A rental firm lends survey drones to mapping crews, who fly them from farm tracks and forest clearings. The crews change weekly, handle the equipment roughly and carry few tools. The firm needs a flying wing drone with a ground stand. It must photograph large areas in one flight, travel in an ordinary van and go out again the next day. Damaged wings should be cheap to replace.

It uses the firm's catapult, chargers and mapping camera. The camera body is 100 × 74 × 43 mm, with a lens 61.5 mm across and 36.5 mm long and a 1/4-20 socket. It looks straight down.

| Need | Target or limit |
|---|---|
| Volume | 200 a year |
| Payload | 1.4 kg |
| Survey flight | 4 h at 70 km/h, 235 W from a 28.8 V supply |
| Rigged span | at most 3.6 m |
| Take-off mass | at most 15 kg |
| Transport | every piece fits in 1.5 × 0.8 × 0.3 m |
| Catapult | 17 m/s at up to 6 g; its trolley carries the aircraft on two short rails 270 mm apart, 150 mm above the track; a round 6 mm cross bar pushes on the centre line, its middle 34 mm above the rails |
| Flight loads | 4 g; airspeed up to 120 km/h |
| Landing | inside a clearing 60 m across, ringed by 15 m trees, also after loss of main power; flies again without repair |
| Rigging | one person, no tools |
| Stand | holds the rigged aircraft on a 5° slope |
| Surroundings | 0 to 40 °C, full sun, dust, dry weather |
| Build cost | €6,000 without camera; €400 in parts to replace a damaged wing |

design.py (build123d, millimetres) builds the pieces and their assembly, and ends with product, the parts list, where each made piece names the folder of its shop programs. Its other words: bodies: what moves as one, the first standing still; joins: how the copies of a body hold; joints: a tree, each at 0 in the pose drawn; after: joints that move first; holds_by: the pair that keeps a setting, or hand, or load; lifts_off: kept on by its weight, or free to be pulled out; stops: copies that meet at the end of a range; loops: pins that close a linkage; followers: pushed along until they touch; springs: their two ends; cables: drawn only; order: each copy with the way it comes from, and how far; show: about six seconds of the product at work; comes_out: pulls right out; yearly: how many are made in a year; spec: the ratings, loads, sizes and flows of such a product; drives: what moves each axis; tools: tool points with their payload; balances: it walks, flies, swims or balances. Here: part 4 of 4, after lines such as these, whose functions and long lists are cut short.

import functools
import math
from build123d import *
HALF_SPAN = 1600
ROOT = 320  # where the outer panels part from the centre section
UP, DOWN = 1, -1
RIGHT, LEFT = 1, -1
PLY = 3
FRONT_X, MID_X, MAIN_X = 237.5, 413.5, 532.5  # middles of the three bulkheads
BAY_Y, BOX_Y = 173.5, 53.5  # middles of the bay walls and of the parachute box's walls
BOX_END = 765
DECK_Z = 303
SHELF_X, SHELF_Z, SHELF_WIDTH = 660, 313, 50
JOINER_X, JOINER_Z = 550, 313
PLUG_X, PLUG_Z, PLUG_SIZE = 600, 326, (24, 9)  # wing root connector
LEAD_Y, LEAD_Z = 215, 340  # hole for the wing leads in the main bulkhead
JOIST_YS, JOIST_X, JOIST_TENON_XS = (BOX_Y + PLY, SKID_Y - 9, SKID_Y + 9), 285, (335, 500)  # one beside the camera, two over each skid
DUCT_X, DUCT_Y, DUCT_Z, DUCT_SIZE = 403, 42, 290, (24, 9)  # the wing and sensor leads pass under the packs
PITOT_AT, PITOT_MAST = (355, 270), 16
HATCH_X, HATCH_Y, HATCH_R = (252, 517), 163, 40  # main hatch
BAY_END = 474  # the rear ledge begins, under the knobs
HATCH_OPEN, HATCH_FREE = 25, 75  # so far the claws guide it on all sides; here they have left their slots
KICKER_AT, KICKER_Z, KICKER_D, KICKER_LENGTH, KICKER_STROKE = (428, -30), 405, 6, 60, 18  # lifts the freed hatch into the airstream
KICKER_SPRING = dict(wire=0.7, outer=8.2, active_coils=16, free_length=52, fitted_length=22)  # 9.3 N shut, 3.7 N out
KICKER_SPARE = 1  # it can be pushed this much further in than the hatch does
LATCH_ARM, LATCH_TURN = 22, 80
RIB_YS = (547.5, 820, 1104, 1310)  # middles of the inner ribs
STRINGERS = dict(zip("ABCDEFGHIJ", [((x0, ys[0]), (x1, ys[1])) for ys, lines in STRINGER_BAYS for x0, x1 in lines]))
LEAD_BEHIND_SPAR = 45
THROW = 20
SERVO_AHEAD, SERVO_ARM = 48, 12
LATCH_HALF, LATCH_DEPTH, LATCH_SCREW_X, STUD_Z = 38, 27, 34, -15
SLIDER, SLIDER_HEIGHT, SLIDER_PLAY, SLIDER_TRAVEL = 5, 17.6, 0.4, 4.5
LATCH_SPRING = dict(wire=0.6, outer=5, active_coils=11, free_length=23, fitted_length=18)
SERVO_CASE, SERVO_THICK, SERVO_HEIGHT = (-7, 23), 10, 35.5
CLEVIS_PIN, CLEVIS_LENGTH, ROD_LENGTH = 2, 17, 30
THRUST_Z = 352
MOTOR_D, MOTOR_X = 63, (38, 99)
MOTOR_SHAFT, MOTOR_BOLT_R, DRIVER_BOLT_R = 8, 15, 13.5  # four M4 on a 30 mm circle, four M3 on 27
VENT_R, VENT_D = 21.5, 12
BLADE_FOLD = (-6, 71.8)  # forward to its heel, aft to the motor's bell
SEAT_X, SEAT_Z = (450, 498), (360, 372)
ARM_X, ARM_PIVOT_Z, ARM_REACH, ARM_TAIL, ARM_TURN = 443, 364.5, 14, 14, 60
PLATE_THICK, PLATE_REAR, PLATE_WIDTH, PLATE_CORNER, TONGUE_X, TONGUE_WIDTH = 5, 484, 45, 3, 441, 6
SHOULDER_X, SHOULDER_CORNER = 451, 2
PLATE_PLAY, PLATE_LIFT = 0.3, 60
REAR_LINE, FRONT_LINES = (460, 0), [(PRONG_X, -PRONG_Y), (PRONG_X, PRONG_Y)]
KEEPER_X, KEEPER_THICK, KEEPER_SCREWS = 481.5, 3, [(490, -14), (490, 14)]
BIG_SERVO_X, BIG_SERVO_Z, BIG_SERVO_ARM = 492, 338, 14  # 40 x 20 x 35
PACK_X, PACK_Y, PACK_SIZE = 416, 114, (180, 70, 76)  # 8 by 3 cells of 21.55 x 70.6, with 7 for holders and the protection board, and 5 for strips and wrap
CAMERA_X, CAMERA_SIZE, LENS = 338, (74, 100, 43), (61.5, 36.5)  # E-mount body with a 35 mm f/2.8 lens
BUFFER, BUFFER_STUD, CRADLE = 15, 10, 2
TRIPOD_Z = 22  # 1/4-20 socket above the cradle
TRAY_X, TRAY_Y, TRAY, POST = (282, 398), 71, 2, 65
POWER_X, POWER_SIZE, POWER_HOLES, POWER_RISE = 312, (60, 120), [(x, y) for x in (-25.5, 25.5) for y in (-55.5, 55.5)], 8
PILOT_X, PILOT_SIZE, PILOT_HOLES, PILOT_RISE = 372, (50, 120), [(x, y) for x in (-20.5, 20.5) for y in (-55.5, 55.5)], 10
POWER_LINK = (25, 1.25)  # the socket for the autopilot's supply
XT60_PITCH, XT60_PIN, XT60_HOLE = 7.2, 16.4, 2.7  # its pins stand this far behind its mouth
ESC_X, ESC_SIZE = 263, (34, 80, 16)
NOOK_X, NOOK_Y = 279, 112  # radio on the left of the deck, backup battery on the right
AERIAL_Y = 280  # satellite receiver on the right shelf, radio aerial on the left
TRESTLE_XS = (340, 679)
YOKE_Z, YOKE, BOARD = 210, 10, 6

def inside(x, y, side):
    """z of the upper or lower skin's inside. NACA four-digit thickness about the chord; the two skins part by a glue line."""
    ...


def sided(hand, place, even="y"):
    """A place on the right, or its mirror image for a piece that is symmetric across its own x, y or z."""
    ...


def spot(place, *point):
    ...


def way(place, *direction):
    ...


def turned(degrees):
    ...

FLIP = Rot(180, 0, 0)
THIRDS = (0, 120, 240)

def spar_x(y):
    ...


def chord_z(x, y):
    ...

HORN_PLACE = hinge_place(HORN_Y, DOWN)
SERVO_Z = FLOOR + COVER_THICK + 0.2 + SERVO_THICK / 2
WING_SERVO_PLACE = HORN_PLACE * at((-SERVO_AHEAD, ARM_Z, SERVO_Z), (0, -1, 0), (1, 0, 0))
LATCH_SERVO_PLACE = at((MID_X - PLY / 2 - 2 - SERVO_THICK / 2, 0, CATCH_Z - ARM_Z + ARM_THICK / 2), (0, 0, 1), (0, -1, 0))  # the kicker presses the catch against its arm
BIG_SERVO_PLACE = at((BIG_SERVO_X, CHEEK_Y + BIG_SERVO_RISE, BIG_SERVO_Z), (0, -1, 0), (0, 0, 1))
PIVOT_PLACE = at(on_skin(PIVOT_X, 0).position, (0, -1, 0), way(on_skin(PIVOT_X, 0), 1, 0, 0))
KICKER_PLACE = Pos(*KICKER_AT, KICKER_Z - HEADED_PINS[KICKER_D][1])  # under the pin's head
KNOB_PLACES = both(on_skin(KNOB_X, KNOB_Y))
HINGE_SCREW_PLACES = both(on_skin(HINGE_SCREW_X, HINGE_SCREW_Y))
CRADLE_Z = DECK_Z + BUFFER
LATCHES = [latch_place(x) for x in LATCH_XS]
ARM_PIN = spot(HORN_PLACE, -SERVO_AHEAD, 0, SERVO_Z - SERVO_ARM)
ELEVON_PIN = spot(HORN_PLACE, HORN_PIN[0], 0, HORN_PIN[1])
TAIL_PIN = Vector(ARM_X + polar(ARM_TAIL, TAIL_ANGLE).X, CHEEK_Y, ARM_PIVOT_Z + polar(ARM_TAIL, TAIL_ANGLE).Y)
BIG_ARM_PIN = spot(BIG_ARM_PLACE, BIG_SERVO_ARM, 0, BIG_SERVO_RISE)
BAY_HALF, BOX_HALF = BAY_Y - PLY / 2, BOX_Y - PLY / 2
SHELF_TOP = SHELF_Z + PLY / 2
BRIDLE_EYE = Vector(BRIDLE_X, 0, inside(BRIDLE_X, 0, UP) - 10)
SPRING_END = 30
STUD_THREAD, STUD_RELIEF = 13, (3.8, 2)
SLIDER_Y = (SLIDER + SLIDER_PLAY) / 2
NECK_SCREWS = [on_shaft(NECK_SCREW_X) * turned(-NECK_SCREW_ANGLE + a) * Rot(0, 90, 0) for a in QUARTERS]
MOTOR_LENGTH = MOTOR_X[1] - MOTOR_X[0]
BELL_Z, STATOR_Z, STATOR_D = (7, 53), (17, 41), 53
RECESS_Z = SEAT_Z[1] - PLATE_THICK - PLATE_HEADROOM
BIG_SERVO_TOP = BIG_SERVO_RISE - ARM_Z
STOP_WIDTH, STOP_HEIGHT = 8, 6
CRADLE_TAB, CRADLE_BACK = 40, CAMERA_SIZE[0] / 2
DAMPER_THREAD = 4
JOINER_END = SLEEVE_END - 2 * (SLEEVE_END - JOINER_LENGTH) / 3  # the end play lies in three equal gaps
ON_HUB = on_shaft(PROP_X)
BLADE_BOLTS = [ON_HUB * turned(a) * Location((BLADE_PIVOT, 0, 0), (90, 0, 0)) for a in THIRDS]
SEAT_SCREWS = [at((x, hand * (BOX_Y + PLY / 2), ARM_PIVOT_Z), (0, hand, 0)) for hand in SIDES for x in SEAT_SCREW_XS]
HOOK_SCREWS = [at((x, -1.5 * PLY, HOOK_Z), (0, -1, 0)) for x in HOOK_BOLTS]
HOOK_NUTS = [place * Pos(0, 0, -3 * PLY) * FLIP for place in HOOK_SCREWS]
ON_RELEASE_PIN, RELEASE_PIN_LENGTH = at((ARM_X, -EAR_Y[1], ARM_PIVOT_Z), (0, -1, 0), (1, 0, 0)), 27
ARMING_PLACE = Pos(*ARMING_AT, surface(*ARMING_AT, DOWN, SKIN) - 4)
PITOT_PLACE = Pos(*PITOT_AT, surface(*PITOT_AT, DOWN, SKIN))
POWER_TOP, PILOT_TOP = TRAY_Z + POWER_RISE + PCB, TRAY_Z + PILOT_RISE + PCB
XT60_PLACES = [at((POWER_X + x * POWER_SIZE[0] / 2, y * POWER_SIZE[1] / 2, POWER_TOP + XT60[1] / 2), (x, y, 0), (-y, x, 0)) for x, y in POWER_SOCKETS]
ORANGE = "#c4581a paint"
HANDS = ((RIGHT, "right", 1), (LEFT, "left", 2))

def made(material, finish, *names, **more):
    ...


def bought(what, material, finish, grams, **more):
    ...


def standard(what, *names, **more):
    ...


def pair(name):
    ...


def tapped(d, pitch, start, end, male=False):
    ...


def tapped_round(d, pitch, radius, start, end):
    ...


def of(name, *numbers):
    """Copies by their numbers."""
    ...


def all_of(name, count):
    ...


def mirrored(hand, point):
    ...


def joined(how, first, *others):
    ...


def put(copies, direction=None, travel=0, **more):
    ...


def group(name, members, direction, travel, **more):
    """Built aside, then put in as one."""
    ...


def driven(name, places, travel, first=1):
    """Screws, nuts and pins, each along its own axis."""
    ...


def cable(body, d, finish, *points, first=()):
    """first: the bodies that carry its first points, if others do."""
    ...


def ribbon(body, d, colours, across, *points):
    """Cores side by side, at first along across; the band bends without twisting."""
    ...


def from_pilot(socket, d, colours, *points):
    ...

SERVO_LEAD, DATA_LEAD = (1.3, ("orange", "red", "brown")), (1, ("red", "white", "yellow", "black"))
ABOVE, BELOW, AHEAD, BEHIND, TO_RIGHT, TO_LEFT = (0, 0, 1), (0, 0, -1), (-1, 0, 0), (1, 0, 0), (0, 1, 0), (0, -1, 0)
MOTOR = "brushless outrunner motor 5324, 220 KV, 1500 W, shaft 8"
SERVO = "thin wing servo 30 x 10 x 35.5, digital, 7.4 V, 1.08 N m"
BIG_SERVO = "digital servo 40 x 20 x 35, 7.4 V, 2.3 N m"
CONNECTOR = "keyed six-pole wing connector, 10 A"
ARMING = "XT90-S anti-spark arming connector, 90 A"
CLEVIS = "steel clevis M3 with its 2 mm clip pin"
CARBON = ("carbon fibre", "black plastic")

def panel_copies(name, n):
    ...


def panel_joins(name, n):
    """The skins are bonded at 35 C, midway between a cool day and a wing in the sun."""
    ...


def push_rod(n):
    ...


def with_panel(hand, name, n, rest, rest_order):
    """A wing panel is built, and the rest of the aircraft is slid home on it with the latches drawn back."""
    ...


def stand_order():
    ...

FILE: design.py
def centre_order():
    arm = [put("Roller screw-1"), put("Release cheek-2", TO_RIGHT, 18), put("Roller sleeve-1", TO_RIGHT, 16), put("Roller-1", TO_RIGHT, 16),
           put("Release cheek-1", TO_RIGHT, 10), put("Roller nut-1", TO_RIGHT, 8)]
    servo = [put("Servo web-1"), put(["Release servo-1", "Release servo output-1", "Release servo arm-1"], TO_LEFT, 30), put(all_of("Ear screw", 4), TO_RIGHT, 12), put(all_of("Ear nut", 4), TO_LEFT, 5)]
    latch = [put("Mid bulkhead-1"), put("Latch bracket-1", AHEAD, 10), put("Kicker guide-1", BEHIND, 10), put("Kicker spring-1", ABOVE, 25), put("Kicker-1", ABOVE, 62),
             put("Kicker clip-1", BEHIND, 9)]
    heel_up = {"at": [ARM_X, 0, RECESS_Z + PLATE_THICK], "axis": list(TO_LEFT), "angle": 10}  # so its tongue slides under the roller
    box = [put("Release seat-1"), *group("release arm", arm, AHEAD, 20), put("Release pin-1", path=[[0, -RELEASE_PIN_LENGTH - 0.5, 0], [-10, 0, 0]]), put("Release clip-1", AHEAD, 6),
           put("Release plate-1", turn=heel_up, path=[[12, 0, 2], [0, 0, 25]]), put("Keeper-1", ABOVE, 6), put(all_of("Keeper screw", 2), ABOVE, 12),
           *group("release rod", push_rod(3), (0.5, 0, -1), 14), put("Clevis pin-6", TO_RIGHT, 7), *group("release servo", servo, BELOW, 20),
           put("Clevis pin-5", TO_LEFT, 7), put("Box wall-1", TO_RIGHT, 10), put("Box wall-2", TO_LEFT, 10), *driven("Seat washer", SEAT_SCREWS, 3),
           *driven("Seat screw", SEAT_SCREWS, 14), *group("hatch latch", latch, AHEAD, 30)]
    deck = [put("Deck-1"), put(all_of("Battery stop", 2), ABOVE, 5), put(all_of("Camera isolator", 4), ABOVE, 12), put(all_of("Isolator washer", 4), BELOW, 9),
            put(all_of("Isolator nut", 4), BELOW, 8), put(all_of("Tray post", 4), ABOVE, 5), put(all_of("Post screw", 4), BELOW, 10), put(JOISTS, BELOW, 6)]
    hook = [put("Keel-1"), put("Launch hook-1", TO_LEFT, 5), put("Keel-2", TO_LEFT, 5), *driven("Hook washer", HOOK_SCREWS + HOOK_NUTS, 3), put(all_of("Hook screw", 3), TO_LEFT, 18),
            put(all_of("Hook nut", 3), TO_RIGHT, 8)]
    hinge = [put("Hinge block-1"), *driven("Hinge insert", HINGE_SCREW_PLACES, 8)]
    motor = [put(["Motor base-1", "Motor stator-1", *all_of("Motor bearing", 2), "Motor bell-1", "Motor cap-1", "Motor shaft-1"]), put("Motor mount-1", BEHIND, 6), put(all_of("Motor screw", 4), BEHIND, 40),
             put("Lead bush-1", BEHIND, 35)]
    propeller = [put("Propeller hub-1"), *[put(f"Blade-{k + 1}", way(ON_HUB * turned(a), 1, 0, 0), 15) for k, a in enumerate(THIRDS)], *driven("Blade bolt", BLADE_BOLTS, 22),
                 *driven("Blade nut", [p * FLIP for p in BLADE_BOLTS], 7)]
    boards = [put("Avionics tray-1"), put(all_of("Board standoff", 4) + all_of("Autopilot damper", 4), ABOVE, 5), put(all_of("Tray screw", 8), BELOW, 6),
              put(["Power board-1", "Autopilot board-1"], ABOVE, 5), put([*all_of("Power socket", 2), "Motor outlet-1"], ABOVE, 5), put(all_of("Board screw", 8), ABOVE, 6)]
    studs_in = [step for n, place in enumerate(KNOB_PLACES, 1) for step in group(
        f"knob stud {n}", [put(f"Knob stud-{n}"), put(f"Knob pin-{n}", way(place, 1, 0, 0), 10)], way(place, 0, 0, 1), 15, turn={"at": list(place.position), "axis": list(way(place, 0, 0, 1)), "angle": 90})]
    order = [put("Lower centre skin-1"), put(CENTRE_TAPES, ABOVE, 80), put([*all_of("Skid cushion", 2), "Window bezel-1"], BELOW, 10), put(all_of("Skid", 2), BELOW, 40), put("Window-1", BELOW, 6),
             put(["Pitot foot-1", "Arming collar-1"], ABOVE, 10), put(["Pitot-1", "Arming socket-1"], BELOW, 25),
             put("Main bulkhead-1", ABOVE, 60), *group("hook", hook, ABOVE, 60), *group("deck", deck, ABOVE, 80), put(all_of("Battery pad", 2), ABOVE, 90), *group("parachute box", box, ABOVE, 140),
             put(all_of("Bay wall", 2), ABOVE, 130), put("Front bulkhead-1", ABOVE, 110)]
    for hand, name, n in HANDS:
        out, inward, studs = (0, hand, 0), (0, -hand, 0), (2 * n - 1, 2 * n)
        rib = [put(f"Centre root rib-{n}"), put(f"Pin socket-{n}", inward, 6), put(f"Root socket-{n}", inward, 8), put(f"Stud shim-{n}", out, 3), put(of("Latch stud", *studs), out, 15),
               put(of("Stud washer", *studs), inward, 10), put(of("Stud nut", *studs), inward, 10)]
        order += [put(f"Shelf-{n}", path=[[0, hand * 4, 0], [0, 0, 50]]), *group(f"{name} joint rib", rib, out, 30)]
    order += [put("Carry-through tube-1", TO_RIGHT, 650),
              put(["Speed controller-1", "Radio modem-1", "Backup battery-1", "Satellite receiver-1", "Radio aerial-1"], ABOVE, 110), put("Airspeed sensor-1", TO_LEFT, 10),
              *group("hatch hinge", hinge, ABOVE, 30), put("Hatch frame-1", ABOVE, 40), put([f"{name}-1" for name in pair("chute rail")], ABOVE, 30), put("Upper centre skin-1", ABOVE, 110),
              *driven("Hinge washer", HINGE_SCREW_PLACES, 4), *driven("Hinge screw", HINGE_SCREW_PLACES, 10),
              *group("neck", [put("Neck-1"), *driven("Neck insert", NECK_SCREWS, 8)], AHEAD, 60), *group("motor", motor, AHEAD, 25), *driven("Neck screw", NECK_SCREWS, 10),
              put("Parachute-1", ABOVE, 110), put("Parachute hatch-1", turn={"at": list(PIVOT_PLACE.position), "axis": list(TO_RIGHT), "angle": HATCH_FREE}, path=[list(way(PIVOT_PLACE, 0, 30, 0))]),
              put(["Servo-3", "Servo output-3", "Latch arm-1"], path=[[-40, 0, 0], [0, 0, 70]]), put(of("Servo screw", 5, 6), AHEAD, 8),
              *group("camera", [put("Cradle-1"), put("Camera-1", ABOVE, 40), put("Camera screw-1", BEHIND, 9)], ABOVE, 135), put(of("Isolator nut", 5, 6, 7, 8), ABOVE, 10),
              *group("avionics", boards, ABOVE, 60), put(of("Post screw", 5, 6, 7, 8), ABOVE, 10), put(all_of("Battery", 2), path=[[0, 0, STOP_HEIGHT + 0.5], [BAY_END - 2 - PACK_X - PACK_SIZE[0] / 2, 0, 0], [0, 0, 120]]), put(all_of("Strap", 4), in_place="threaded"),
              *driven("Power plug", XT60_PLACES[:2], 9), *driven("Motor plug", XT60_PLACES[2:], 9), *studs_in,
              {"group": "main hatch", "steps": [put("Main hatch-1"), put(all_of("Hatch rib", 2), BELOW, 15), put("Hatch bow-1", BELOW, 15)]},
              put("@main hatch", turn={"at": [HATCH_X[0] - 2, 0, inside(HATCH_X[0], 0, UP)], "axis": list(TO_LEFT), "angle": 4}, path=[[7, 0, 2.3], [0, 0, 40]])]
    for n, place in enumerate(KNOB_PLACES, 1):
        axis = way(place, 0, 0, 1)
        order += [put(f"Knob washer-{n}", axis, 12), put(f"Knob-{n}", axis, 10), put(f"Head pin-{n}", way(place, 1, 0, 0), 12)]
    return order + [put("Propeller adapter-1", AHEAD, 8), put(all_of("Adapter screw", 4), AHEAD, 12), put("Drive pin-1", AHEAD, 7), *group("propeller", propeller, AHEAD, 14),
                    put("Hub washer-1", AHEAD, 4), put("Hub screw-1", AHEAD, 18), put("Arming plug-1", BELOW, 12)]


def panel_joints(hand, name, n):
    horn, wing = sided(hand, HORN_PLACE), f"{name} wing"
    axis = list(way(horn, 0, 1, 0))
    return [
        {"name": f"{wing} joint", "type": "slide", "on": "airframe", "moves": wing, "at": [JOINER_X, hand * ROOT, JOINER_Z], "axis": [0, hand, 0], "range": [0, JOINER_END - ROOT + 10], "comes_out": True,
         "after": {f"{name} {end} latch": SLIDER_TRAVEL for end in ("front", "rear")}},
        *[{"name": f"{name} {end} latch", "type": "slide", "on": wing, "moves": f"{name} {end} slider", "at": mirrored(hand, spot(latch, 0, SLIDER / 2, STUD_Z)), "axis": list(way(latch, 1, 0, 0)),
           "range": [0, SLIDER_TRAVEL]} for end, latch in zip(("front", "rear"), LATCHES)],
        {"name": f"{name} elevon", "type": "hinge", "on": wing, "moves": f"{name} elevon", "at": list(horn.position), "axis": axis, "range": [-THROW, THROW], "flexes": f"Hinge strip-{n}"},
        {"name": f"{name} servo", "type": "hinge", "on": wing, "moves": f"{name} servo arm", "at": mirrored(hand, WING_SERVO_PLACE.position), "axis": axis},
        {"name": f"{name} rod", "type": "hinge", "on": f"{name} servo arm", "moves": f"{name} rod", "at": mirrored(hand, ARM_PIN), "axis": axis}]


def under_packs(lane):
    """Down through the deck behind the tray, then outward through the joists, clear of the packs' way out; three lanes side by side."""
    x, y = DUCT_X + 7 * lane, DUCT_Y + 7 * lane
    return [(DUCT_X, y, 372), (DUCT_X, y, DECK_Z + 8), (DUCT_X, y, DECK_Z - PLY), (x, JOIST_YS[0] - 2, DUCT_Z), (x, JOIST_YS[0] + 8, DUCT_Z), (x, JOIST_YS[2] + 4, DUCT_Z)]


def wing_cables(hand, name):
    y = lambda *points: [mirrored(hand, p) for p in points]
    holes = [(x, v, chord_z(x, v)) for k, v in enumerate(RIB_YS[:3]) for x in [spar_x(v) + LEAD_BEHIND_SPAR * (2 if k == 0 else 1)]]
    servo = [spot(HORN_PLACE, *p) for p in ((-30, -35, SERVO_Z + 3), (-19, -14, SERVO_Z + 3.5), (-17, 1, SERVO_Z + 2), (SERVO_CASE[1] - SERVO_AHEAD, 9, SERVO_Z))]
    pole = lambda k: spot(XT60_PLACES[hand == LEFT], k * hand * -XT60_PITCH / 2, 0, 9)
    return [
        *from_pilot(f"{name} elevon", *SERVO_LEAD, *y((388, 53, 396), (401, 51, 391), *under_packs(1), (DUCT_X + 7, BAY_Y + 4, DUCT_Z), (430, 200, 305), (500, LEAD_Y - 6, LEAD_Z + 6), (MAIN_X, LEAD_Y - 6, LEAD_Z + 8), (570, 235, 338), (PLUG_X, 285, PLUG_Z), (PLUG_X, ROOT - 14, PLUG_Z))),
        *ribbon(f"{name} wing", *SERVO_LEAD, (1, 0, 0), *y((PLUG_X, ROOT + 14, PLUG_Z), (PLUG_X, 400, 322), *holes, *servo)),
        *[cable("airframe", 4.5, colour, pole(k), pole(k) + Vector(0, 8 * hand, 0), *y((306 - 4 * k, 102 + 5 * k, 372), (308, PACK_Y + 10 + 5 * k, 354), (PACK_X - PACK_SIZE[0] / 2, PACK_Y + 12 + 5 * k, 350)))
          for k, colour in ((hand, "red rubber"), (-hand, "black rubber"))]]


ESC_TOP = DECK_Z + ESC_SIZE[2]
ARMING_TOP = ARMING_PLACE.position.Z + 22
RISER_RING = (492, 0, 390)
JOISTS = [copy for name in ("Camera joist", "Inner joist", "Outer joist") for copy in all_of(name, 2)]
CENTRE_TAPES = [f"{name}-1" for name in pair("centre tape")]
STAND = [*all_of("Leg", 4), *all_of("Foot", 4), *all_of("Yoke", 2), *all_of("Bearer", 2), *all_of("Trestle spacer", 2), *all_of("Trestle bolt", 2), *all_of("Trestle nut", 2), *all_of("Yoke bolt", 4),
         *all_of("Trestle washer", 4), *all_of("Yoke washer", 4), *all_of("Yoke nut", 4)]
FRAME_PLATES = ["Front bulkhead-1", "Main bulkhead-1", *all_of("Bay wall", 2), *all_of("Centre root rib", 2)]
RAILS = [f"{name}-1" for name in pair("chute rail")]
AIRFRAME = [
    *FRAME_PLATES, *RAILS, *JOISTS, *CENTRE_TAPES, *of("Servo", 3), *of("Servo screw", 5, 6),
    *[f"{name}-1" for name in (
        "Upper centre skin", "Lower centre skin", "Mid bulkhead", "Deck", "Launch hook", "Carry-through tube", "Hatch frame", "Main hatch", "Hatch bow", "Hinge block", "Kicker guide", "Kicker spring", "Latch bracket",
        "Release seat", "Keeper", "Release pin", "Release clip", "Lead bush", "Servo web", "Release servo", "Parachute", "Neck", "Motor mount", "Motor base", "Motor stator", "Window bezel", "Window", "Cradle", "Camera",
        "Camera screw", "Avionics tray", "Power board", "Autopilot board", "Speed controller", "Radio modem", "Backup battery", "Satellite receiver", "Radio aerial", "Airspeed sensor", "Pitot", "Pitot foot",
        "Arming socket", "Arming collar", "Arming plug", "Motor outlet", "Motor plug")],
    *[copy for count, names in (
        (2, ("Skid", "Skid cushion", "Hatch rib", "Box wall", "Shelf", "Keel", "Joiner", "Stud shim", "Pin socket", "Root socket", "Hinge insert", "Hinge washer", "Hinge screw", "Keeper screw", "Motor bearing",
             "Battery", "Battery pad", "Battery stop", "Power socket", "Power plug")),
        (3, ("Hook screw", "Hook nut")),
        (4, ("Latch stud", "Stud washer", "Stud nut", "Seat screw", "Seat washer", "Isolator washer", "Ear screw", "Ear nut", "Neck insert", "Neck screw", "Motor screw", "Strap", "Camera isolator", "Tray post", "Board standoff", "Autopilot damper")),
        (6, ("Hook washer",)),
        (8, ("Isolator nut", "Post screw", "Tray screw", "Board screw"))) for name in names for copy in all_of(name, count)]]

product = {
    "name": "Survey flying wing, 3.2 m, on its ground stand",
    "yearly": 200,
    "pieces": {
        **made("ASA", ORANGE, "Upper centre skin", "Lower centre skin", "Main hatch", *pair("upper skin"), *pair("lower skin")),
        **made("PA12", ORANGE, "Parachute hatch", "Neck", *pair("tip cap"), *pair("elevon"), *pair("servo cover")),
        **made("PA12", "black plastic", "Skid", "Pin socket", "Hatch frame", *pair("chute rail"), "Kicker guide", "Hinge block", "Latch bracket", "Window bezel", "Pitot foot", "Arming collar", "Latch housing", "Spar cleat", *pair("servo frame")),
        **made("plywood", "plywood", "Front bulkhead", "Mid bulkhead", "Main bulkhead", "Bay wall", "Box wall", "Centre root rib", "Panel root rib", "Deck", "Shelf", "Keel", "Servo web", "Battery stop",
               "Hatch rib", "Hatch bow", "Spar web", "Joiner rib", "Middle rib", "Elevon rib", "Outer rib", "End rib", "Rear web", "Hinge ledge", "Joiner web", "Camera joist", "Inner joist", "Outer joist"),
        **made("plywood", "dark grey paint", "Yoke", "Bearer"),
        **made("mild steel S235", "#3a3a3c paint", "Leg"),
        **made("stainless steel 304", "stainless steel", "Launch hook", "Latch slider", "Keeper", "Release cheek"),
        **made("stainless steel 303", "stainless steel", "Latch stud", threads=[tapped(5, 0.8, (0, 0, -STUD_THREAD), (0, 0, -2), male=True)]),
        **made("stainless steel 303", "stainless steel", "Knob stud"),
        **made("stainless steel 304", "stainless steel", "Latch spring", "Kicker spring"),
        **made("aluminium 6061-T6", "aluminium", "Knob", "Propeller hub", "Release seat"),
        **made("aluminium 7075-T6", "aluminium", "Release plate"),
        **made("aluminium 6061-T6", "black anodised", "Motor mount", "Propeller adapter"),
        **made("aluminium 5052-H32", "aluminium", "Cradle"),
        **made("phenolic laminate", "#b9b48a plastic", "Avionics tray"),
        **made("fabric", "#c9b037 fabric", "Hinge strip", flexible=True),
        **made("foam", "dark grey foam", "Battery pad", "Skid cushion", "Joiner stop"),
        **made("foam", "white foam", *[f"Stringer {letter}" for letter in STRINGERS]),
        **made("rubber EPDM", "black rubber", "Plug grommet"),
        **made("FR4", "green", "Power board", "Autopilot board"),
        "Motor base": bought(MOTOR, "aluminium", "#151517 paint", 50, threads=tapped_round(4, 0.7, MOTOR_BOLT_R, 0, 8)),
        "Motor stator": bought(MOTOR, "copper", "copper", 215),
        "Motor bearing": bought(MOTOR, "steel", "steel", 4),
        "Motor bell": bought(MOTOR, "steel", "#151517 paint", 130),
        "Motor cap": bought(MOTOR, "aluminium", "gold", 35, threads=tapped_round(3, 0.5, DRIVER_BOLT_R, MOTOR_LENGTH, BELL_Z[1])),
        "Motor shaft": bought(MOTOR, "steel", "steel", 26),
        "Blade": bought("folding propeller blade 17 x 13, carbon, 8 mm root", "carbon fibre", "#55575a plastic", 14),
        "Servo": bought(SERVO, "aluminium", "#a02020 paint", 24),
        "Servo output": bought(SERVO, "steel", "steel", 1.5),
        "Servo arm": bought(SERVO, "aluminium", "#151517 paint", 0.6),
        "Latch arm": bought(SERVO, "aluminium", "#151517 paint", 1),
        "Release servo": bought(BIG_SERVO, "aluminium", "black plastic", 58),
        "Release servo output": bought(BIG_SERVO, "steel", "steel", 1.5),
        "Release servo arm": bought(BIG_SERVO, "aluminium", "#151517 paint", 0.7),
        "Clevis": bought(CLEVIS, "steel", "zinc steel", 1.5, threads=[tapped(3, 0.5, (CLEVIS_LENGTH, 0, 0), (CLEVIS_LENGTH - 9, 0, 0))]),
        "Clevis pin": bought(CLEVIS, "steel", "zinc steel", 0.2),
        "Kicker": bought("headed clevis pin 6 x 60, grooved for DIN6799 4, zinc-plated", "free-cutting steel", "zinc steel", 14),
        "Release pin": bought("headed clevis pin 3 x 27, grooved for DIN6799 2.3, zinc-plated", "free-cutting steel", "zinc steel", 1.6),
        "Drive pin": bought("slotted spring pin ISO 8752 3 x 12, heavy duty, 6.32 kN", "spring steel", "oiled spring steel", 0.4, flexible=True),
        "Knob pin": bought("slotted spring pin ISO 8752 2 x 12, heavy duty, 2.82 kN", "spring steel", "oiled spring steel", 0.2, flexible=True),
        "Head pin": bought("slotted spring pin ISO 8752 2 x 10, heavy duty, 2.82 kN", "spring steel", "oiled spring steel", 0.2, flexible=True),
        "Stud shim": bought("shim ring DIN 988 5 x 10 x 1.5", "stainless steel", "stainless steel", 0.7),
        **{name: bought("glass-fibre tape 25 x 0.3, wetted with epoxy", "glass fibre", "#d8d8c8 plastic", grams) for names, grams in ((pair("nose tape"), 17), (pair("centre tape"), 4)) for name in names},
        "Lead bush": bought("rubber cable bush for a 12 mm hole, bore 10, one flange", "rubber", "black rubber", 0.4),
        "Carry-through tube": bought("carbon tube 23 x 20.1, 640 long", *CARBON, 97),
        "Panel sleeve": bought("carbon tube 23 x 20.1, 230.5 long", *CARBON, 35),
        "Joiner": bought("carbon tube 20 x 16, 550 long", *CARBON, 96),
        **{name: bought("pultruded carbon strip 10 x 1.5", *CARBON, 28) for name in (*pair("upper cap"), *pair("lower cap"))},
        "Root socket": bought(CONNECTOR + ", socket", "PA6", "green plastic", 4),
        "Root plug": bought(CONNECTOR + ", plug", "PA6", "green plastic", 4),
        "Power socket": bought("XT60 board socket, male, 60 A", "PA6", "yellow plastic", 4),
        "Motor outlet": bought("XT60 board socket, female, 60 A", "PA6", "black plastic", 4),
        "Motor plug": bought("XT60 cable plug, male, 60 A", "PA6", "black plastic", 4),
        "Power plug": bought("XT60 cable plug, female, 60 A", "PA6", "yellow plastic", 4),
        "Arming socket": bought(ARMING + ", socket", "PA6", "yellow plastic", 8),
        "Arming plug": bought(ARMING + ", loop plug", "PA6", "yellow plastic", 9),
        "Battery": bought("lithium-ion battery pack 8S3P of 6 Ah 21700 cells, 28.8 V 18 Ah, with 45 A protection board and thermistor", "lithium cells", "#27457a plastic", 1950),  # 24 cells of 74 g, and 170 g round them
        "Backup battery": bought("lithium-polymer battery 2S 7.4 V 0.85 Ah 25C, with 15 A protection board and thermistor", "lithium cells", "#27457a plastic", 50),
        "Strap": bought("hook-and-loop strap 20 wide", "fabric", "black fabric", 6, flexible=True),
        "Speed controller": bought("brushless speed controller 80 A, 6 to 8S, with brake, current limit set to 45 A", "aluminium", "black plastic", 85),
        "Radio modem": bought("telemetry radio modem 868 MHz 1 W, 5 V", "aluminium", "aluminium", 22),
        "Radio aerial": bought("flat dipole aerial 868 MHz", "ABS", "black plastic", 6),
        "Satellite receiver": bought("GNSS receiver with aerial and compass, 5 V", "ABS", "white plastic", 38),
        "Airspeed sensor": bought("differential pressure airspeed sensor, I2C, 5 V", "ABS", "black plastic", 5),
        "Pitot": bought("pitot-static tube on a mast", "aluminium", "aluminium", 8),
        "Camera": bought("mapping camera 61 MP with 35 mm lens, 12 V 6 W", "magnesium", "black plastic", 450, threads=[tapped(6.35, 1.27, (CRADLE_BACK, 0, TRIPOD_Z), (CRADLE_BACK - 7, 0, TRIPOD_Z))]),
        "Camera screw": bought("camera screw 1/4-20 x 7", "stainless steel", "stainless steel", 4, threads=[tapped(6.35, 1.27, (0, 0, 0), (0, 0, -7), male=True)]),
        "Window": bought("coated optical window 80 x 2", "glass", "clear", 25),
        "Parachute": bought("round parachute 2.7 m with lines, packed in its bag", "fabric", "#d8d2c0 fabric", 420),
        "Camera isolator": bought("rubber buffer mount 15 x 15 M4, two studs 10 mm", "rubber", "black rubber", 8.2,
                                  threads=[tapped(4, 0.7, (0, 0, 0), (0, 0, -BUFFER_STUD), male=True), tapped(4, 0.7, (0, 0, BUFFER), (0, 0, BUFFER + BUFFER_STUD), male=True)]),
        "Autopilot damper": bought("rubber buffer mount 8 x 10 M3, two tapped holes", "rubber", "black rubber", 1.3,
                                   threads=[tapped(3, 0.5, (0, 0, 0), (0, 0, DAMPER_THREAD)), tapped(3, 0.5, (0, 0, PILOT_RISE), (0, 0, PILOT_RISE - DAMPER_THREAD))]),
        "Tray post": bought("hexagon standoff M3 x 65, female-female, aluminium", "aluminium", "aluminium", 3.5, threads=[tapped(3, 0.5, (0, 0, 0), (0, 0, 10)), tapped(3, 0.5, (0, 0, POST), (0, 0, POST - 10))]),
        "Board standoff": bought("hexagon standoff M3 x 8, female-female, 5.5 across flats, brass", "brass", "brass", 1.3, threads=[tapped(3, 0.5, (0, 0, z), (0, 0, POWER_RISE / 2)) for z in (0, POWER_RISE)]),
        "Knob washer": bought("EPDM washer 5.8 x 16 x 3, 40 Shore A", "rubber EPDM", "black rubber", 0.6),
        "Roller": bought("hardened steel roller 13 x 6.5, bore 6.05, ground", "steel", "steel", 5.2),
        "Roller sleeve": bought("hardened steel sleeve 6 x 6.6, bore 4.05, ground", "steel", "steel", 0.8),
        "Hub washer": bought("thick washer DIN7349 M5, 15 x 2", "steel", "blackened steel", 2.4),
        "Trestle spacer": bought("aluminium round spacer M5 x 10, plain, outside 10", "aluminium", "aluminium", 1.5),
        "Foot": bought("round end cap for tube 12", "rubber", "dark grey rubber", 2),
        **standard("ISO4762 M5x45", "Trestle bolt"), **standard("ISO4762 M5x30", "Yoke bolt"), **standard("ISO4762 M5x16", "Hub screw", finish="blackened steel"),
        **standard("ISO4762 M4x16", "Roller screw"), **standard("ISO4762 M4x10", "Keeper screw", "Motor screw"), **standard("ISO4762 M3x20", "Blade bolt"),
        **standard("ISO4762 M3x10", "Adapter screw", finish="blackened steel"), **standard("ISO7380 M4x12", "Seat screw"), **standard("ISO7380 M4x8", "Neck screw", finish="zinc steel"),
        **standard("ISO7380 M4x8", "Hinge screw", finish="#a04614 paint"), **standard("ISO7380 M4x16", "Hook screw"), **standard("ISO7380 M3x10", "Ear screw"),
        **standard("ISO7380 M3x8", "Post screw"), **standard("ISO7380 M3x5", "Tray screw", "Board screw"),
        **standard("ISO7040 M5", "Trestle nut", "Yoke nut", "Stud nut"), **standard("ISO10511 M4", "Hook nut", "Roller nut", "Isolator nut"), **standard("ISO10511 M3", "Ear nut", "Blade nut"),
        **standard("ISO7089 M5", "Stud washer", "Trestle washer", "Yoke washer"), **standard("ISO7089 M4", "Hook washer", "Seat washer", "Isolator washer"),
        **standard("NYLON M4", "Hinge washer", finish="#a04614 plastic"), **standard("INSERT M4x6", "Hinge insert", "Neck insert"),
        **standard("TAPPING 2.2x6.5", "Servo screw", "Cover screw"), **standard("TAPPING 2.9x13", "Latch screw"), **standard("ROD M3x30", "Push rod"), **standard("ISO4032 M3", "Rod nut"),
        **standard("ISO2338 8x45", "Incidence pin"), **standard("DIN6799 4", "Kicker clip"), **standard("DIN6799 2.3", "Release clip"),
    },
    "bodies": {
        "stand": STAND,
        "airframe": AIRFRAME,
        "propeller": ["Motor bell-1", "Motor cap-1", "Motor shaft-1", "Propeller adapter-1", "Drive pin-1", "Propeller hub-1", "Hub washer-1", "Hub screw-1", *all_of("Adapter screw", 4),
                      *all_of("Blade bolt", 3), *all_of("Blade nut", 3)],
        **{f"blade {k}": of("Blade", k) for k in (1, 2, 3)},
        "parachute hatch": ["Parachute hatch-1"],
        "kicker": ["Kicker-1", "Kicker clip-1"],
        "release plate": ["Release plate-1"],
        "latch arm": ["Servo output-3", "Latch arm-1"],
        "release arm": [*all_of("Release cheek", 2), "Roller-1", "Roller sleeve-1", "Roller screw-1", "Roller nut-1"],
        "release servo arm": ["Release servo output-1", "Release servo arm-1"],
        "release rod": ["Push rod-3", *of("Rod nut", 5, 6), *of("Clevis", 5, 6), *of("Clevis pin", 5, 6)],
        **{body: members for hand, name, n in HANDS for body, members in (
            (f"{name} wing", panel_copies(name, n)), (f"{name} elevon", [f"{name.title()} elevon-1"]), (f"{name} servo arm", [f"Servo output-{n}", f"Servo arm-{n}"]),
            (f"{name} rod", [f"Push rod-{n}", *of("Rod nut", 2 * n - 1, 2 * n), *of("Clevis", 2 * n - 1, 2 * n), *of("Clevis pin", 2 * n - 1, 2 * n)]),
            (f"{name} front slider", of("Latch slider", 2 * n - 1)), (f"{name} rear slider", of("Latch slider", 2 * n)), (f"{name} knob", [f"{part}-{n}" for part in ("Knob", "Knob stud", "Knob washer", "Knob pin", "Head pin")]))},
    },
    # Screws that go into metal or an insert are set with medium threadlocker; bolts and studs have nylon-insert nuts, and push rods jam nuts.
    "joins": [
        *[[f"Foot-{k}", f"Leg-{k}", "press"] for k in (1, 2, 3, 4)],
        *[[bearer, yoke, "glue"] for bearer in all_of("Bearer", 2) for yoke in all_of("Yoke", 2)],
        *joined("glue", "Lower centre skin-1", "Upper centre skin-1", *FRAME_PLATES, "Mid bulkhead-1", *all_of("Box wall", 2), *all_of("Skid cushion", 2), *JOISTS, *CENTRE_TAPES, *all_of("Keel", 2), "Servo web-1", "Hinge block-1", "Window bezel-1",
                "Pitot foot-1", "Arming collar-1", "Neck-1"),
        *joined("glue", "Upper centre skin-1", *FRAME_PLATES, "Hatch frame-1", *RAILS, *CENTRE_TAPES, "Neck-1"),
        *[[f"{one}-{n}", f"{other}-{n}", "glue"] for n in (1, 2) for one, other in (("Skid", "Skid cushion"), ("Camera joist", "Box wall"))],
        *joined("glue", "Main bulkhead-1", *all_of("Bay wall", 2), *all_of("Box wall", 2), *all_of("Centre root rib", 2), "Deck-1", *JOISTS, *all_of("Keel", 2), "Servo web-1", *all_of("Battery pad", 2)),
        *joined("glue", "Front bulkhead-1", *all_of("Bay wall", 2), "Neck-1"),
        *joined("glue", "Mid bulkhead-1", *all_of("Box wall", 2), *all_of("Keel", 2), "Latch bracket-1", "Kicker guide-1"),
        *joined("glue", "Deck-1", *all_of("Bay wall", 2), *all_of("Box wall", 2), "Mid bulkhead-1", *JOISTS, *all_of("Battery stop", 2)),
        *joined("glue", "Carry-through tube-1", *all_of("Bay wall", 2), *all_of("Box wall", 2), *all_of("Centre root rib", 2)),
        *[join for n in (1, 2) for join in joined("glue", f"Centre root rib-{n}", f"Pin socket-{n}", f"Root socket-{n}", f"Shelf-{n}") + joined("glue", f"Bay wall-{n}", f"Shelf-{n}")],
        # These six lie on self-adhesive hook-and-loop pads and peel off by hand
        *joined("glue", "Deck-1", "Speed controller-1", "Radio modem-1", "Backup battery-1"),
        ["Satellite receiver-1", "Shelf-1", "glue"], ["Radio aerial-1", "Shelf-2", "glue"], ["Airspeed sensor-1", "Bay wall-1", "glue"],
        ["Window-1", "Window bezel-1", "glue"], ["Pitot-1", "Pitot foot-1", "glue"], ["Arming socket-1", "Arming collar-1", "glue"],
        *joined("glue", "Main hatch-1", "Hatch bow-1", *all_of("Hatch rib", 2)),
        ["Main hatch-1", "Hatch frame-1", "rests"],  # its ribs hook under the ledge and the knobs clamp it; turned, they stay in it and lift it off
        ["Parachute-1", "Lower centre skin-1", "rests"],
        *joined("press", "Hinge block-1", *all_of("Hinge insert", 2)), *joined("press", "Neck-1", *all_of("Neck insert", 4)),  # knurled and set hot
        ["Drive pin-1", "Propeller adapter-1", "press"], ["Lead bush-1", "Motor mount-1", "press"],
        *[[f"{one}-{n}", f"{other}-{n}", "press"] for n in (1, 2) for one, other in (("Knob stud", "Knob pin"), ("Knob stud", "Knob washer"), ("Knob stud", "Head pin"), ("Knob", "Head pin"))],
        *[[f"Clevis pin-{k}", f"Clevis-{k}", "press"] for k in range(1, 7)],  # each is kept in by its own spring clip
        ["Kicker clip-1", "Kicker-1", "snap"], ["Release clip-1", "Release pin-1", "snap"],
        *joined("solder", "Power board-1", *all_of("Power socket", 2), "Motor outlet-1"),
        ["Arming plug-1", "Arming socket-1", "press"], ["Motor plug-1", "Motor outlet-1", "press"], *[[f"Power plug-{k}", f"Power socket-{k}", "press"] for k in (1, 2)],  # sprung contacts hold them; they pull out by hand
        *[[f"Strap-{k}", f"Battery-{(k + 1) // 2}", "tie"] for k in (1, 2, 3, 4)],  # drawn tight and closed by hook and loop
        *[join for hand, name, n in HANDS for join in panel_joins(name, n)],
    ],
    "joints": [
        {"name": "flight", "type": "slide", "on": "stand", "moves": "airframe", "at": [TRESTLE_XS[0], 0, YOKE_Z], "axis": list(ABOVE), "range": [0, 400], "lifts_off": True, "comes_out": True},
        {"name": "propeller", "type": "hinge", "on": "airframe", "moves": "propeller", "at": [MOTOR_X[1] - 20, 0, THRUST_Z], "axis": list(AHEAD)},
        *[{"name": f"blade {k}", "type": "hinge", "on": "propeller", "moves": f"blade {k}", "at": list(bolt.position), "axis": list(way(bolt, 0, 0, -1)), "range": list(BLADE_FOLD),
           "holds_by": [f"Blade-{k}", "Propeller hub-1"]} for k, bolt in enumerate(BLADE_BOLTS, 1)],  # the lock nut sets a light drag; spin opens them, and the air folds them
        {"name": "hatch latch", "type": "hinge", "on": "airframe", "moves": "latch arm", "at": list(LATCH_SERVO_PLACE.position), "axis": list(ABOVE), "range": [0, LATCH_TURN]},
        # The airstream swings the hatch up. Its range ends at no stop: it swings on to HATCH_FREE, leaves the aircraft and draws the canopy out
        {"name": "parachute hatch", "type": "hinge", "on": "airframe", "moves": "parachute hatch", "at": list(PIVOT_PLACE.position), "axis": list(TO_RIGHT), "range": [0, HATCH_OPEN],
         "after": {"hatch latch": LATCH_TURN}, "holds_by": "load"},
        # The riser tilts the plate about the keeper's edge. Its range ends at no stop: there the riser draws it out, and the canopy is cast off
        {"name": "release plate", "type": "hinge", "on": "airframe", "moves": "release plate", "at": [KEEPER_X + PLATE_PLAY, 0, SEAT_Z[1]], "axis": list(TO_RIGHT), "range": [0, PLATE_LIFT],
         "after": {"hatch latch": LATCH_TURN, "parachute hatch": HATCH_OPEN, "canopy release": ARM_TURN}, "holds_by": "load"},
        {"name": "kicker", "type": "slide", "on": "airframe", "moves": "kicker", "at": list(spot(KICKER_PLACE, 0, 0, -30)), "axis": list(ABOVE), "range": [-KICKER_SPARE, KICKER_STROKE]},
        {"name": "canopy release", "type": "hinge", "on": "airframe", "moves": "release arm", "at": [ARM_X, 0, ARM_PIVOT_Z], "axis": list(TO_LEFT), "range": [0, ARM_TURN]},
        {"name": "release servo", "type": "hinge", "on": "airframe", "moves": "release servo arm", "at": list(spot(BIG_SERVO_PLACE, 0, 0, BIG_SERVO_TOP)), "axis": list(TO_RIGHT)},
        {"name": "release rod", "type": "hinge", "on": "release servo arm", "moves": "release rod", "at": list(BIG_ARM_PIN), "axis": list(TO_RIGHT)},
        *[joint for hand in HANDS for joint in panel_joints(*hand)],
        *[{"name": f"{name} knob", "type": "hinge", "on": "airframe", "moves": f"{name} knob", "at": list(place.position), "axis": list(way(place, 0, 0, 1)), "range": [0, 90],
           "holds_by": [f"Knob washer-{n}", "Main hatch-1"]} for (hand, name, n), place in zip(HANDS, KNOB_PLACES)],
    ],
    "stops": [
        {"joint": "parachute hatch", "at": 0, "between": ["Parachute hatch-1", "Hatch frame-1"]},
        {"joint": "release plate", "at": 0, "between": ["Release plate-1", "Release seat-1"]},
        {"joint": "kicker", "at": KICKER_STROKE, "between": ["Kicker clip-1", "Kicker guide-1"]},
        *[{"joint": f"blade {k}", "at": value, "between": [f"Blade-{k}", other]} for k in (1, 2, 3) for value, other in zip(BLADE_FOLD, ("Propeller hub-1", "Motor bell-1"))],
        *[{"joint": f"{name} {end} latch", "at": value, "between": [f"Latch slider-{2 * n - 1 + k}", f"Latch housing-{2 * n - 1 + k}"]}
          for hand, name, n in HANDS for k, end in enumerate(("front", "rear")) for value in (0, SLIDER_TRAVEL)],
        *[{"joint": f"{name} knob", "at": value, "between": [f"Knob pin-{n}", "Hatch frame-1"]} for hand, name, n in HANDS for value in (0, 90)],
    ],
    "loops": [
        {"between": ["release rod", "release arm"], "at": list(TAIL_PIN), "axis": list(TO_RIGHT)},
        *[{"between": [f"{name} rod", f"{name} elevon"], "at": mirrored(hand, ELEVON_PIN), "axis": list(way(sided(hand, HORN_PLACE), 0, 1, 0))} for hand, name, n in HANDS],
    ],
    "followers": [{"joint": "kicker", "between": ["Kicker-1", "Parachute hatch-1"], "toward": 1}],
    "springs": [
        {"copy": "Kicker spring-1", "from": ["airframe", list(spot(KICKER_PLACE, 0, 0, -KICKER_SPRING["fitted_length"]))], "to": ["kicker", list(KICKER_PLACE.position)]},
        *[{"copy": f"Latch spring-{2 * n - 1 + k}", "from": [f"{name} wing", mirrored(hand, spot(latch, SPRING_END, SLIDER_Y, STUD_Z))],
           "to": [f"{name} {end} slider", mirrored(hand, spot(latch, SPRING_END - LATCH_SPRING["fitted_length"], SLIDER_Y, STUD_Z))]}
          for hand, name, n in HANDS for k, (end, latch) in enumerate(zip(("front", "rear"), LATCHES))],
    ],
    "drives": [
        {"joint": "propeller", "by": ["Motor stator-1", "Motor bell-1"], "rated": 1.4, "peak": 1.9, "speed": 38000, "brake": False},  # 0.043 N m/A at 45 A, direct; the controller brakes it
        *[{"joint": f"{name} elevon", "by": [f"Servo-{n}", f"Servo output-{n}"], "rated": 0.6, "peak": 1.8, "speed": 325, "brake": False} for hand, name, n in HANDS],  # 12 mm arm to 20 mm horn
        {"joint": "hatch latch", "by": ["Servo-3", "Servo output-3"], "rated": 0.36, "peak": 1.08, "speed": 545, "brake": False},
        {"joint": "canopy release", "by": ["Release servo-1", "Release servo output-1"], "rated": 0.7, "peak": 2.1, "speed": 600, "brake": False},
    ],
    "tools": [{"on": "Cradle-1", "at": [CAMERA_X, 0, CRADLE_Z], "payload_kg": 1.4}],
    "balances": True,

    # Supply rails
    #   28.8 V (33.6 full), 50 A peak: two 8S3P packs, 12 AWG leads and XT60 plugs. Each comes in through an ideal diode, so neither charges the other and an empty socket is dead.
    #   Behind the diodes and the shunt, the motor has a 60 A fuse and a female outlet; the three converters have a 10 A fuse of their own, which a motor fault leaves whole.
    #   7.4 V, 5 A: converter for the elevon servos (2 A each at stall), with a fuse for each. 7.4 V, 5 A: converter for the latch (2 A) and release (4 A) servos, which work in turn, with a fuse for each.
    #   12 V, 2 A: converter for the camera, the backup's charger and the autopilot's own supply.
    #   5 V, 2 A: converter on the autopilot board, fed through diodes from 12 V or the backup, for radio, satellite receiver and airspeed sensor, and for the 3.3 V, 0.3 A regulator.
    #   Backup: 2S battery, fused and charged on board. The autopilot holds its switch on only in flight; it then keeps the 5 V rail, the elevon servos and the two recovery servos alive, through diodes and with up to 10 A.
    # Propeller: three 17 x 13 blades ask 44 to 58 A on full packs at a standstill, and 35 to 45 A at 28.8 V; the controller holds the current to 45 A, which is 1500 W.
    # Motor: 80 A controller, fed from the power board through the arming plug (the stop: pulled, it isolates the motor); three phase leads through the neck. Sensorless; the controller brakes it by shorting the phases.
    # Elevon servos: autopilot outputs, three-core leads through the root connectors. Latch and release servos: autopilot outputs, direct. Each servo has its own position sensor.
    # Gyros, accelerometers and barometer are on the autopilot board. Satellite receiver with compass, radio and airspeed sensor: serial and I2C sockets. Camera: supply, trigger and flash contact.
    # Only the two elevon leads share a kind of plug, and each reaches only its own socket.
    "cables": [
        *[cable("airframe", 4.5, colour, (253, 3 * y, ESC_TOP), (253, 3 * y, ESC_TOP + 8), (238, y, 346 + z), (186, y, 347 + z), (135, y, 338 + z), (106, y, THRUST_Z - VENT_R + z), (90, y, THRUST_Z - VENT_R - 1 + z))
          for y, z, colour in ((-2.3, -1.3, "red rubber"), (2.3, -1.3, "black rubber"), (0, 2.7, "yellow rubber"))],
        cable("airframe", 4.5, "black rubber", *[spot(XT60_PLACES[2], -XT60_PITCH / 2, 0, z) for z in (9, 13)], (258, 2, 374), (253, -14, 358), (258, -28, 335), (258, -28, ESC_TOP)),
        cable("airframe", 4.5, "red rubber", *[spot(XT60_PLACES[2], XT60_PITCH / 2, 0, z) for z in (9, 13)], (256, 2, 384), (253, 24, 380), (262, 90, 366), (285, BAY_Y, 354), (303, 201, 341), (305, 205, ARMING_TOP + 8),
              (305, 205, ARMING_TOP)),
        cable("airframe", 4.5, "red rubber", (295, 205, ARMING_TOP), (295, 204, ARMING_TOP + 6), (285, BAY_Y, 340), (262, 110, 342), (258, 46, 342), (258, 28, ESC_TOP + 6), (258, 28, ESC_TOP)),
        *[lead for hand, name, n in HANDS for lead in wing_cables(hand, name)],
        *from_pilot("supply", 1.6, ("purple", "purple", "purple", "black", "black", "yellow", "white", "green", "black", "black", "red", "red"), (344.5, 0, PILOT_TOP + 14), *[(POWER_X + POWER_LINK[0], POWER_LINK[1], z) for z in (PILOT_TOP + 7, POWER_TOP + 4)]),
        *from_pilot("throttle", 1.3, ("black", "white"), (340, -24, 397), (290, -24, 395), (273, -24, 375), (272, -20, ESC_TOP)),
        *from_pilot("backup", 1.8, ("black", "red"), (342, 43, 396), (292, 48, 394), (277, 72, 382), (NOOK_X, 96, 350), (NOOK_X, 97, DECK_Z + 18)),
        *from_pilot("radio", *DATA_LEAD, (354, -50, 396), (292, -48, 394), (277, -72, 382), (NOOK_X, -96, 350), (NOOK_X, -97, DECK_Z + 14)),
        *from_pilot("airspeed", *DATA_LEAD, (372, 47, 397), (398, 43, 394), *under_packs(0), (DUCT_X, BAY_HALF - 12, DUCT_Z + 5), (DUCT_X, BAY_HALF - 11, DECK_Z + 4), (385, 166, 318), (338, 167, 318)),
        *from_pilot("satellite", 1, ("red", "white", "yellow", "green", "blue", "black"), (391, 4, 399), (396, 26, 401), (DUCT_X, 35, 390), *under_packs(-1), (DUCT_X - 7, BAY_Y + 6, DUCT_Z), (420, 210, 302), (500, LEAD_Y, LEAD_Z - 4),
                    (MAIN_X, LEAD_Y, LEAD_Z), (580, 222, 340), (618, 264, 325), (SHELF_X - 23, AERIAL_Y - 4, SHELF_TOP + 7)),
        *from_pilot("camera", *DATA_LEAD, (399, 16, 392), (405, 21, 380), (403, 24, 360), (390, 28, 352), (CAMERA_X + CRADLE_BACK, 28, 352)),
        *from_pilot("latch", *SERVO_LEAD, (397, -33, 392), (405, -38, 380), (405, -32, 367), (405, -SERVO_CASE[1], 365)),
        *from_pilot("release", *SERVO_LEAD, (398, 30, 393), (408, 30, 380), (407, 29, 347), (MID_X, 32, 335), (450, 36, 330), (BIG_SERVO_X - 10, 38, 326)),
        cable("airframe", 2, "brown rubber", (NOOK_X, -132, DECK_Z + 14), (NOOK_X, -134, DECK_Z + 21), (NOOK_X, -BAY_Y, 340), (380, -208, 335), (MAIN_X, -LEAD_Y - 6, LEAD_Z - 6), (600, -228, 334), (630, -268, 321), (SHELF_X - 7, -AERIAL_Y, SHELF_TOP + 2)),
        *[cable("airframe", 3, "clear", (331 + d, 167, 327), (333 + d, 167, 336), (345 + d, BAY_Y, 346), (352 + d, 200, 344), (353 + d, 248, 332), (PITOT_AT[0] + d, PITOT_AT[1], PITOT_PLACE.position.Z + 22), spot(PITOT_PLACE, d, 0, 14))
          for d in (-2, 2)],
        # The rear line lies in a bow, since all three are 80 long
        *[cable("airframe", 2.5, "#d8d2c0 fabric", (*p, RECESS_Z), (*p, SEAT_Z[1] + 3), *bow, RISER_RING, first=["release plate"] * 4)
          for p, bow in [(REAR_LINE, [(464, 20, 387), (482, 30, 387)]), *[(p, [(SHOULDER_X, p[1], 378), (475, 0.8 * p[1], 383)]) for p in FRONT_LINES]]],
        cable("airframe", 5, "#d8d2c0 fabric", RISER_RING, (525, 0, 383), (JOINER_X + 18, 0, 372)),
        # Bridle to the canopy's crown; its metre of slack lies in the bag
        cable("airframe", 2.5, "#d8d2c0 fabric", BRIDLE_EYE + Vector(3, 0), BRIDLE_EYE - Vector(3, 0), (BOX_END - 25, 0, BRIDLE_EYE.Z - 8), first=["parachute hatch"] * 2),
    ],
    "order": [*stand_order(), *group("aircraft", with_panel(*HANDS[1], "centre with right wing", with_panel(*HANDS[0], "centre section", centre_order())), ABOVE, 200)],
    "show": [
        {"move": {"propeller": 1080, "flight": 300, "right elevon": -THROW, "left elevon": -THROW}, "seconds": 1.5},
        {"move": {"propeller": 2160, "right elevon": THROW, "left elevon": -THROW}, "seconds": 1},
        {"move": {"propeller": 3240, "right elevon": -THROW, "left elevon": THROW}, "seconds": 1},
        {"move": {"propeller": 3600, "right elevon": 0, "left elevon": 0, "hatch latch": LATCH_TURN}, "seconds": 0.7},
        {"move": {"parachute hatch": HATCH_OPEN, **{f"blade {k}": 70 for k in (1, 2, 3)}}, "seconds": 0.6},
        {"move": {"flight": 0}, "seconds": 0.9},
        {"move": {"canopy release": ARM_TURN}, "seconds": 0.3},
        {"move": {"release plate": PLATE_LIFT}, "seconds": 0.3},
    ],
    "spec": {
        "size": [None, 2 * HALF_SPAN, None],
        "grams": 12700,  # 11.5 kg at take-off, and 1.2 kg, estimated, for the stand
        "volts": 28.8, "watts": 235, "run_hours": 4,
    },
}
